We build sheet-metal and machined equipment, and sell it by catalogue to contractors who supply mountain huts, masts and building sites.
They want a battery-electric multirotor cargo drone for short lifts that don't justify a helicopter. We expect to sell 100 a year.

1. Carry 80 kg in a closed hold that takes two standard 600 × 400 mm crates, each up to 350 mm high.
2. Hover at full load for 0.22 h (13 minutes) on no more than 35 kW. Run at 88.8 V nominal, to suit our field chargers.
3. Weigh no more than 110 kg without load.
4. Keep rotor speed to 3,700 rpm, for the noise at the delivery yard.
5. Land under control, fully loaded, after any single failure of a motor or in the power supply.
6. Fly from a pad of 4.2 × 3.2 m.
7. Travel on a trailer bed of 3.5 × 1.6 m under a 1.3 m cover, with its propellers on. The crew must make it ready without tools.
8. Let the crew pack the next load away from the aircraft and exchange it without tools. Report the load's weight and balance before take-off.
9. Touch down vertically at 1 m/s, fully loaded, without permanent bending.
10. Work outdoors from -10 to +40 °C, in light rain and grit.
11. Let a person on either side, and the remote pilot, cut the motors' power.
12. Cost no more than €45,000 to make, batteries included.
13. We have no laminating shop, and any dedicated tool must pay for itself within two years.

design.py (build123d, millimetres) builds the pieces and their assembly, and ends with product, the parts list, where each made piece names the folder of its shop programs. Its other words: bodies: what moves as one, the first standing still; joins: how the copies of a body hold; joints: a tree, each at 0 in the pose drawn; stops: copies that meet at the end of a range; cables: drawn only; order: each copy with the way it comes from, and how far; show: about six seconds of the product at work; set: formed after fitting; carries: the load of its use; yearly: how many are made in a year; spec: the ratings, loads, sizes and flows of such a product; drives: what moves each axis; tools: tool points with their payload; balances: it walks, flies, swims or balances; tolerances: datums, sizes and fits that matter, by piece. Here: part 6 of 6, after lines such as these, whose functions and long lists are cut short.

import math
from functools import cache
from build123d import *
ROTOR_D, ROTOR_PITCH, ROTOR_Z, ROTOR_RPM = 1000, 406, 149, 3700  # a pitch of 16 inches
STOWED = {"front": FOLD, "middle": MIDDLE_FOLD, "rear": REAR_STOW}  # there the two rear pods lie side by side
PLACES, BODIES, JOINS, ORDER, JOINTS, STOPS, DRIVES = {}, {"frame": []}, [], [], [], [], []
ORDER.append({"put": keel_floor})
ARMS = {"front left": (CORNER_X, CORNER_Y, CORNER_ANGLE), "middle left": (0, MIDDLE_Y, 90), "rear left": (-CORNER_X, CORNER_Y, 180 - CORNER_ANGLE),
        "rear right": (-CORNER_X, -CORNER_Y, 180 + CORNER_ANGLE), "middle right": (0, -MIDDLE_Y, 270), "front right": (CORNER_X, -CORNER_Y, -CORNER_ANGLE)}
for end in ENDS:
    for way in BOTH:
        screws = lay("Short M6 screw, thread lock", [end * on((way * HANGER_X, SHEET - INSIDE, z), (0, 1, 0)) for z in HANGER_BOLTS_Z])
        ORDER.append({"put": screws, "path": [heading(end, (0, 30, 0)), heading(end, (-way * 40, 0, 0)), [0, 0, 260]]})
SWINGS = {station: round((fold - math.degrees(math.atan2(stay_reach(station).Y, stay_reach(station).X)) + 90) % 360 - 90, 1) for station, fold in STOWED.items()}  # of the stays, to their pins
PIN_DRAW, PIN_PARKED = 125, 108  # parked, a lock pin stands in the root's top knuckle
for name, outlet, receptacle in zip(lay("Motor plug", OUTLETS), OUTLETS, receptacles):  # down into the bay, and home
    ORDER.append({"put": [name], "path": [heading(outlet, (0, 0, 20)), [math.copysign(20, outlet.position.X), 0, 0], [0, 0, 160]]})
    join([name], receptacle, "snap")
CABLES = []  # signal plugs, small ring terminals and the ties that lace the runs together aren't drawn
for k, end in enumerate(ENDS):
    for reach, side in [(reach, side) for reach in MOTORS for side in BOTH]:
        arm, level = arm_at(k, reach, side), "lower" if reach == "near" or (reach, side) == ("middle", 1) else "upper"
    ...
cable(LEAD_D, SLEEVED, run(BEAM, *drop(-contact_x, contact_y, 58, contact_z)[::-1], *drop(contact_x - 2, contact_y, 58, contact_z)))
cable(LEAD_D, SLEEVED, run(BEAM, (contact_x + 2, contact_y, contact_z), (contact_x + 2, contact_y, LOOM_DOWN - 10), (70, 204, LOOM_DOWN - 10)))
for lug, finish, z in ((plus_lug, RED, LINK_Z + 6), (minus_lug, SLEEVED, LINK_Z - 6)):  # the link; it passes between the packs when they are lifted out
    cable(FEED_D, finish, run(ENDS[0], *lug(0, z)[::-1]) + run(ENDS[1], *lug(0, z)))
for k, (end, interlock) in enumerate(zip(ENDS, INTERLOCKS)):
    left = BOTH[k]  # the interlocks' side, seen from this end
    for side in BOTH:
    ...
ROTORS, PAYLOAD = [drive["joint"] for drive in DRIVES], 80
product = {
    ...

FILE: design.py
    # Rails. Front and rear shelf each feed one motor of every arm, three of each hand. Six motors alone can't carry the rated load, so a link joins the two shelves behind their contactors.
    # When a converter, a coil's fuse or its transistor fails and one contactor drops, all twelve motors run on from the other two packs, and the aircraft lands: 394 A in that contactor, 197 A in each pack and in the link.
    # 88.8 V (100.8 charged): two packs with 300 A fuses feed each shelf through a 500 A contactor and two pairs of 25 mm2; 197 A in hover, 450 A for a minute. A power button's lead goes to the wake contacts of its two packs.
    # The link is a pair of 25 mm2 with a 250 A fuse at each end, which parts it from a shorted shelf. The flight boards arm only when all four packs report within 1 V of each other, and the sensor leads of all six arms are closed.
    # A fuse block beside each contactor guards the thin leads on its battery side: charge socket 60 A, converter 5 A, precharge 3 A. The packs are charged in place.
    # 12 V, 8 A: a converter on each shelf, ahead of its contactor, for that shelf's hub and interlock board. The radio has a fused feed from each. 5 V, 1 A: each interlock board, for its own flight board.
    # Motors: each has its own 150 A controller in the pod (three phases of 6 mm2), a 100 A fuse on the plus bar, a sleeved pair of 6 mm2, and a CAN pair to the hub, with a keyed 120 A plug behind the root. They are sensorless and brake electrically.
    # No single connector carries the aircraft's 394 A. Each pack's socket takes a quarter: 99 A in hover, 225 A for a minute. Each motor's plug and controller take a twelfth: 33 A in hover, 90 A at the motor's peak.
    # Stop: each button has two contacts, one in each shelf's loop, which feeds that shelf's contactor coil and precharge relay. The radio's kill output opens both contactors from afar, past the flight boards.
    # A contactor closes on a fresh ARM pulse after precharge, and holds itself by its auxiliary contact: a dead flight board doesn't drop it, and releasing a stop doesn't close it.
    # Inputs: each arm's two sensors (arm out, lock pin home; in series, and on the middle left arm with both brace contacts), load cells, packs, lamps and radar plug into the hubs, the camera into the radio. Each hub joins one CAN bus in plain copper, with a flight board at either end, so a hub without supply still passes the commands.
    # Each flight board has its own satellite receiver, and a serial line to the radio.
    # On the boards each kind of lead has a latching socket of its own series and pin count; sockets that are alike have the same pin-out.
    "cables": CABLES,
    "order": ORDER,  # the frame's harness is laid before the side panels go on, and the welded pieces are painted before their fittings; neither is a step here

    "show": [
        {"move": {**{f"{arm} lock": PIN_PARKED for arm in ARMS}, **{f"{arm} upper rotor": 90 for arm in ARMS}}, "seconds": 0.4},
        {"move": {f"{arm} fold": STOWED[arm.split()[0]] for arm in ARMS}, "seconds": 0.8},
        {"move": {f"{arm} stay": SWINGS[arm.split()[0]] for arm in ARMS}, "seconds": 0.3},
        {"move": {f"{arm} lock": 0 for arm in ARMS if "front" not in arm}, "seconds": 0.2},  # the front pins are moved to their stow holes by hand
        {"move": {f"{arm} lock": PIN_PARKED for arm in ARMS}, "seconds": 0.2},
        {"move": {f"{arm} stay": 0 for arm in ARMS}, "seconds": 0.3},
        {"move": {f"{arm} fold": 0 for arm in ARMS}, "seconds": 0.8},
        {"move": {f"{arm} lock": 0 for arm in ARMS}, "seconds": 0.3},
        {"move": {"upper latch": 90, "lower latch": 90}, "seconds": 0.3},
        {"move": {"latch door": 100}, "seconds": 0.5},
        {"move": {"plain door": 100}, "seconds": 0.5},
        {"move": {"plain door": 0}, "seconds": 0.4},
        {"move": {"latch door": 0}, "seconds": 0.4},
        {"move": {"upper latch": 0, "lower latch": 0}, "seconds": 0.3},
        {"move": {rotor: 1440 for rotor in ROTORS}, "seconds": 3, "steady": True},
    ],
    # A pair of rotors lifts 556 N at full speed, which is 1.65 times its share of 206 kg; it hovers at 2,930 rpm. The pods twist about their arms at 53 to 58 Hz, against 49 Hz in hover and 62 at full speed.
    "spec": {"grams": 110000, "volts": 88.8, "watts": 35000, "run_hours": 0.22, "rpm": ROTOR_RPM, "use": "outdoor, vehicle"},
}
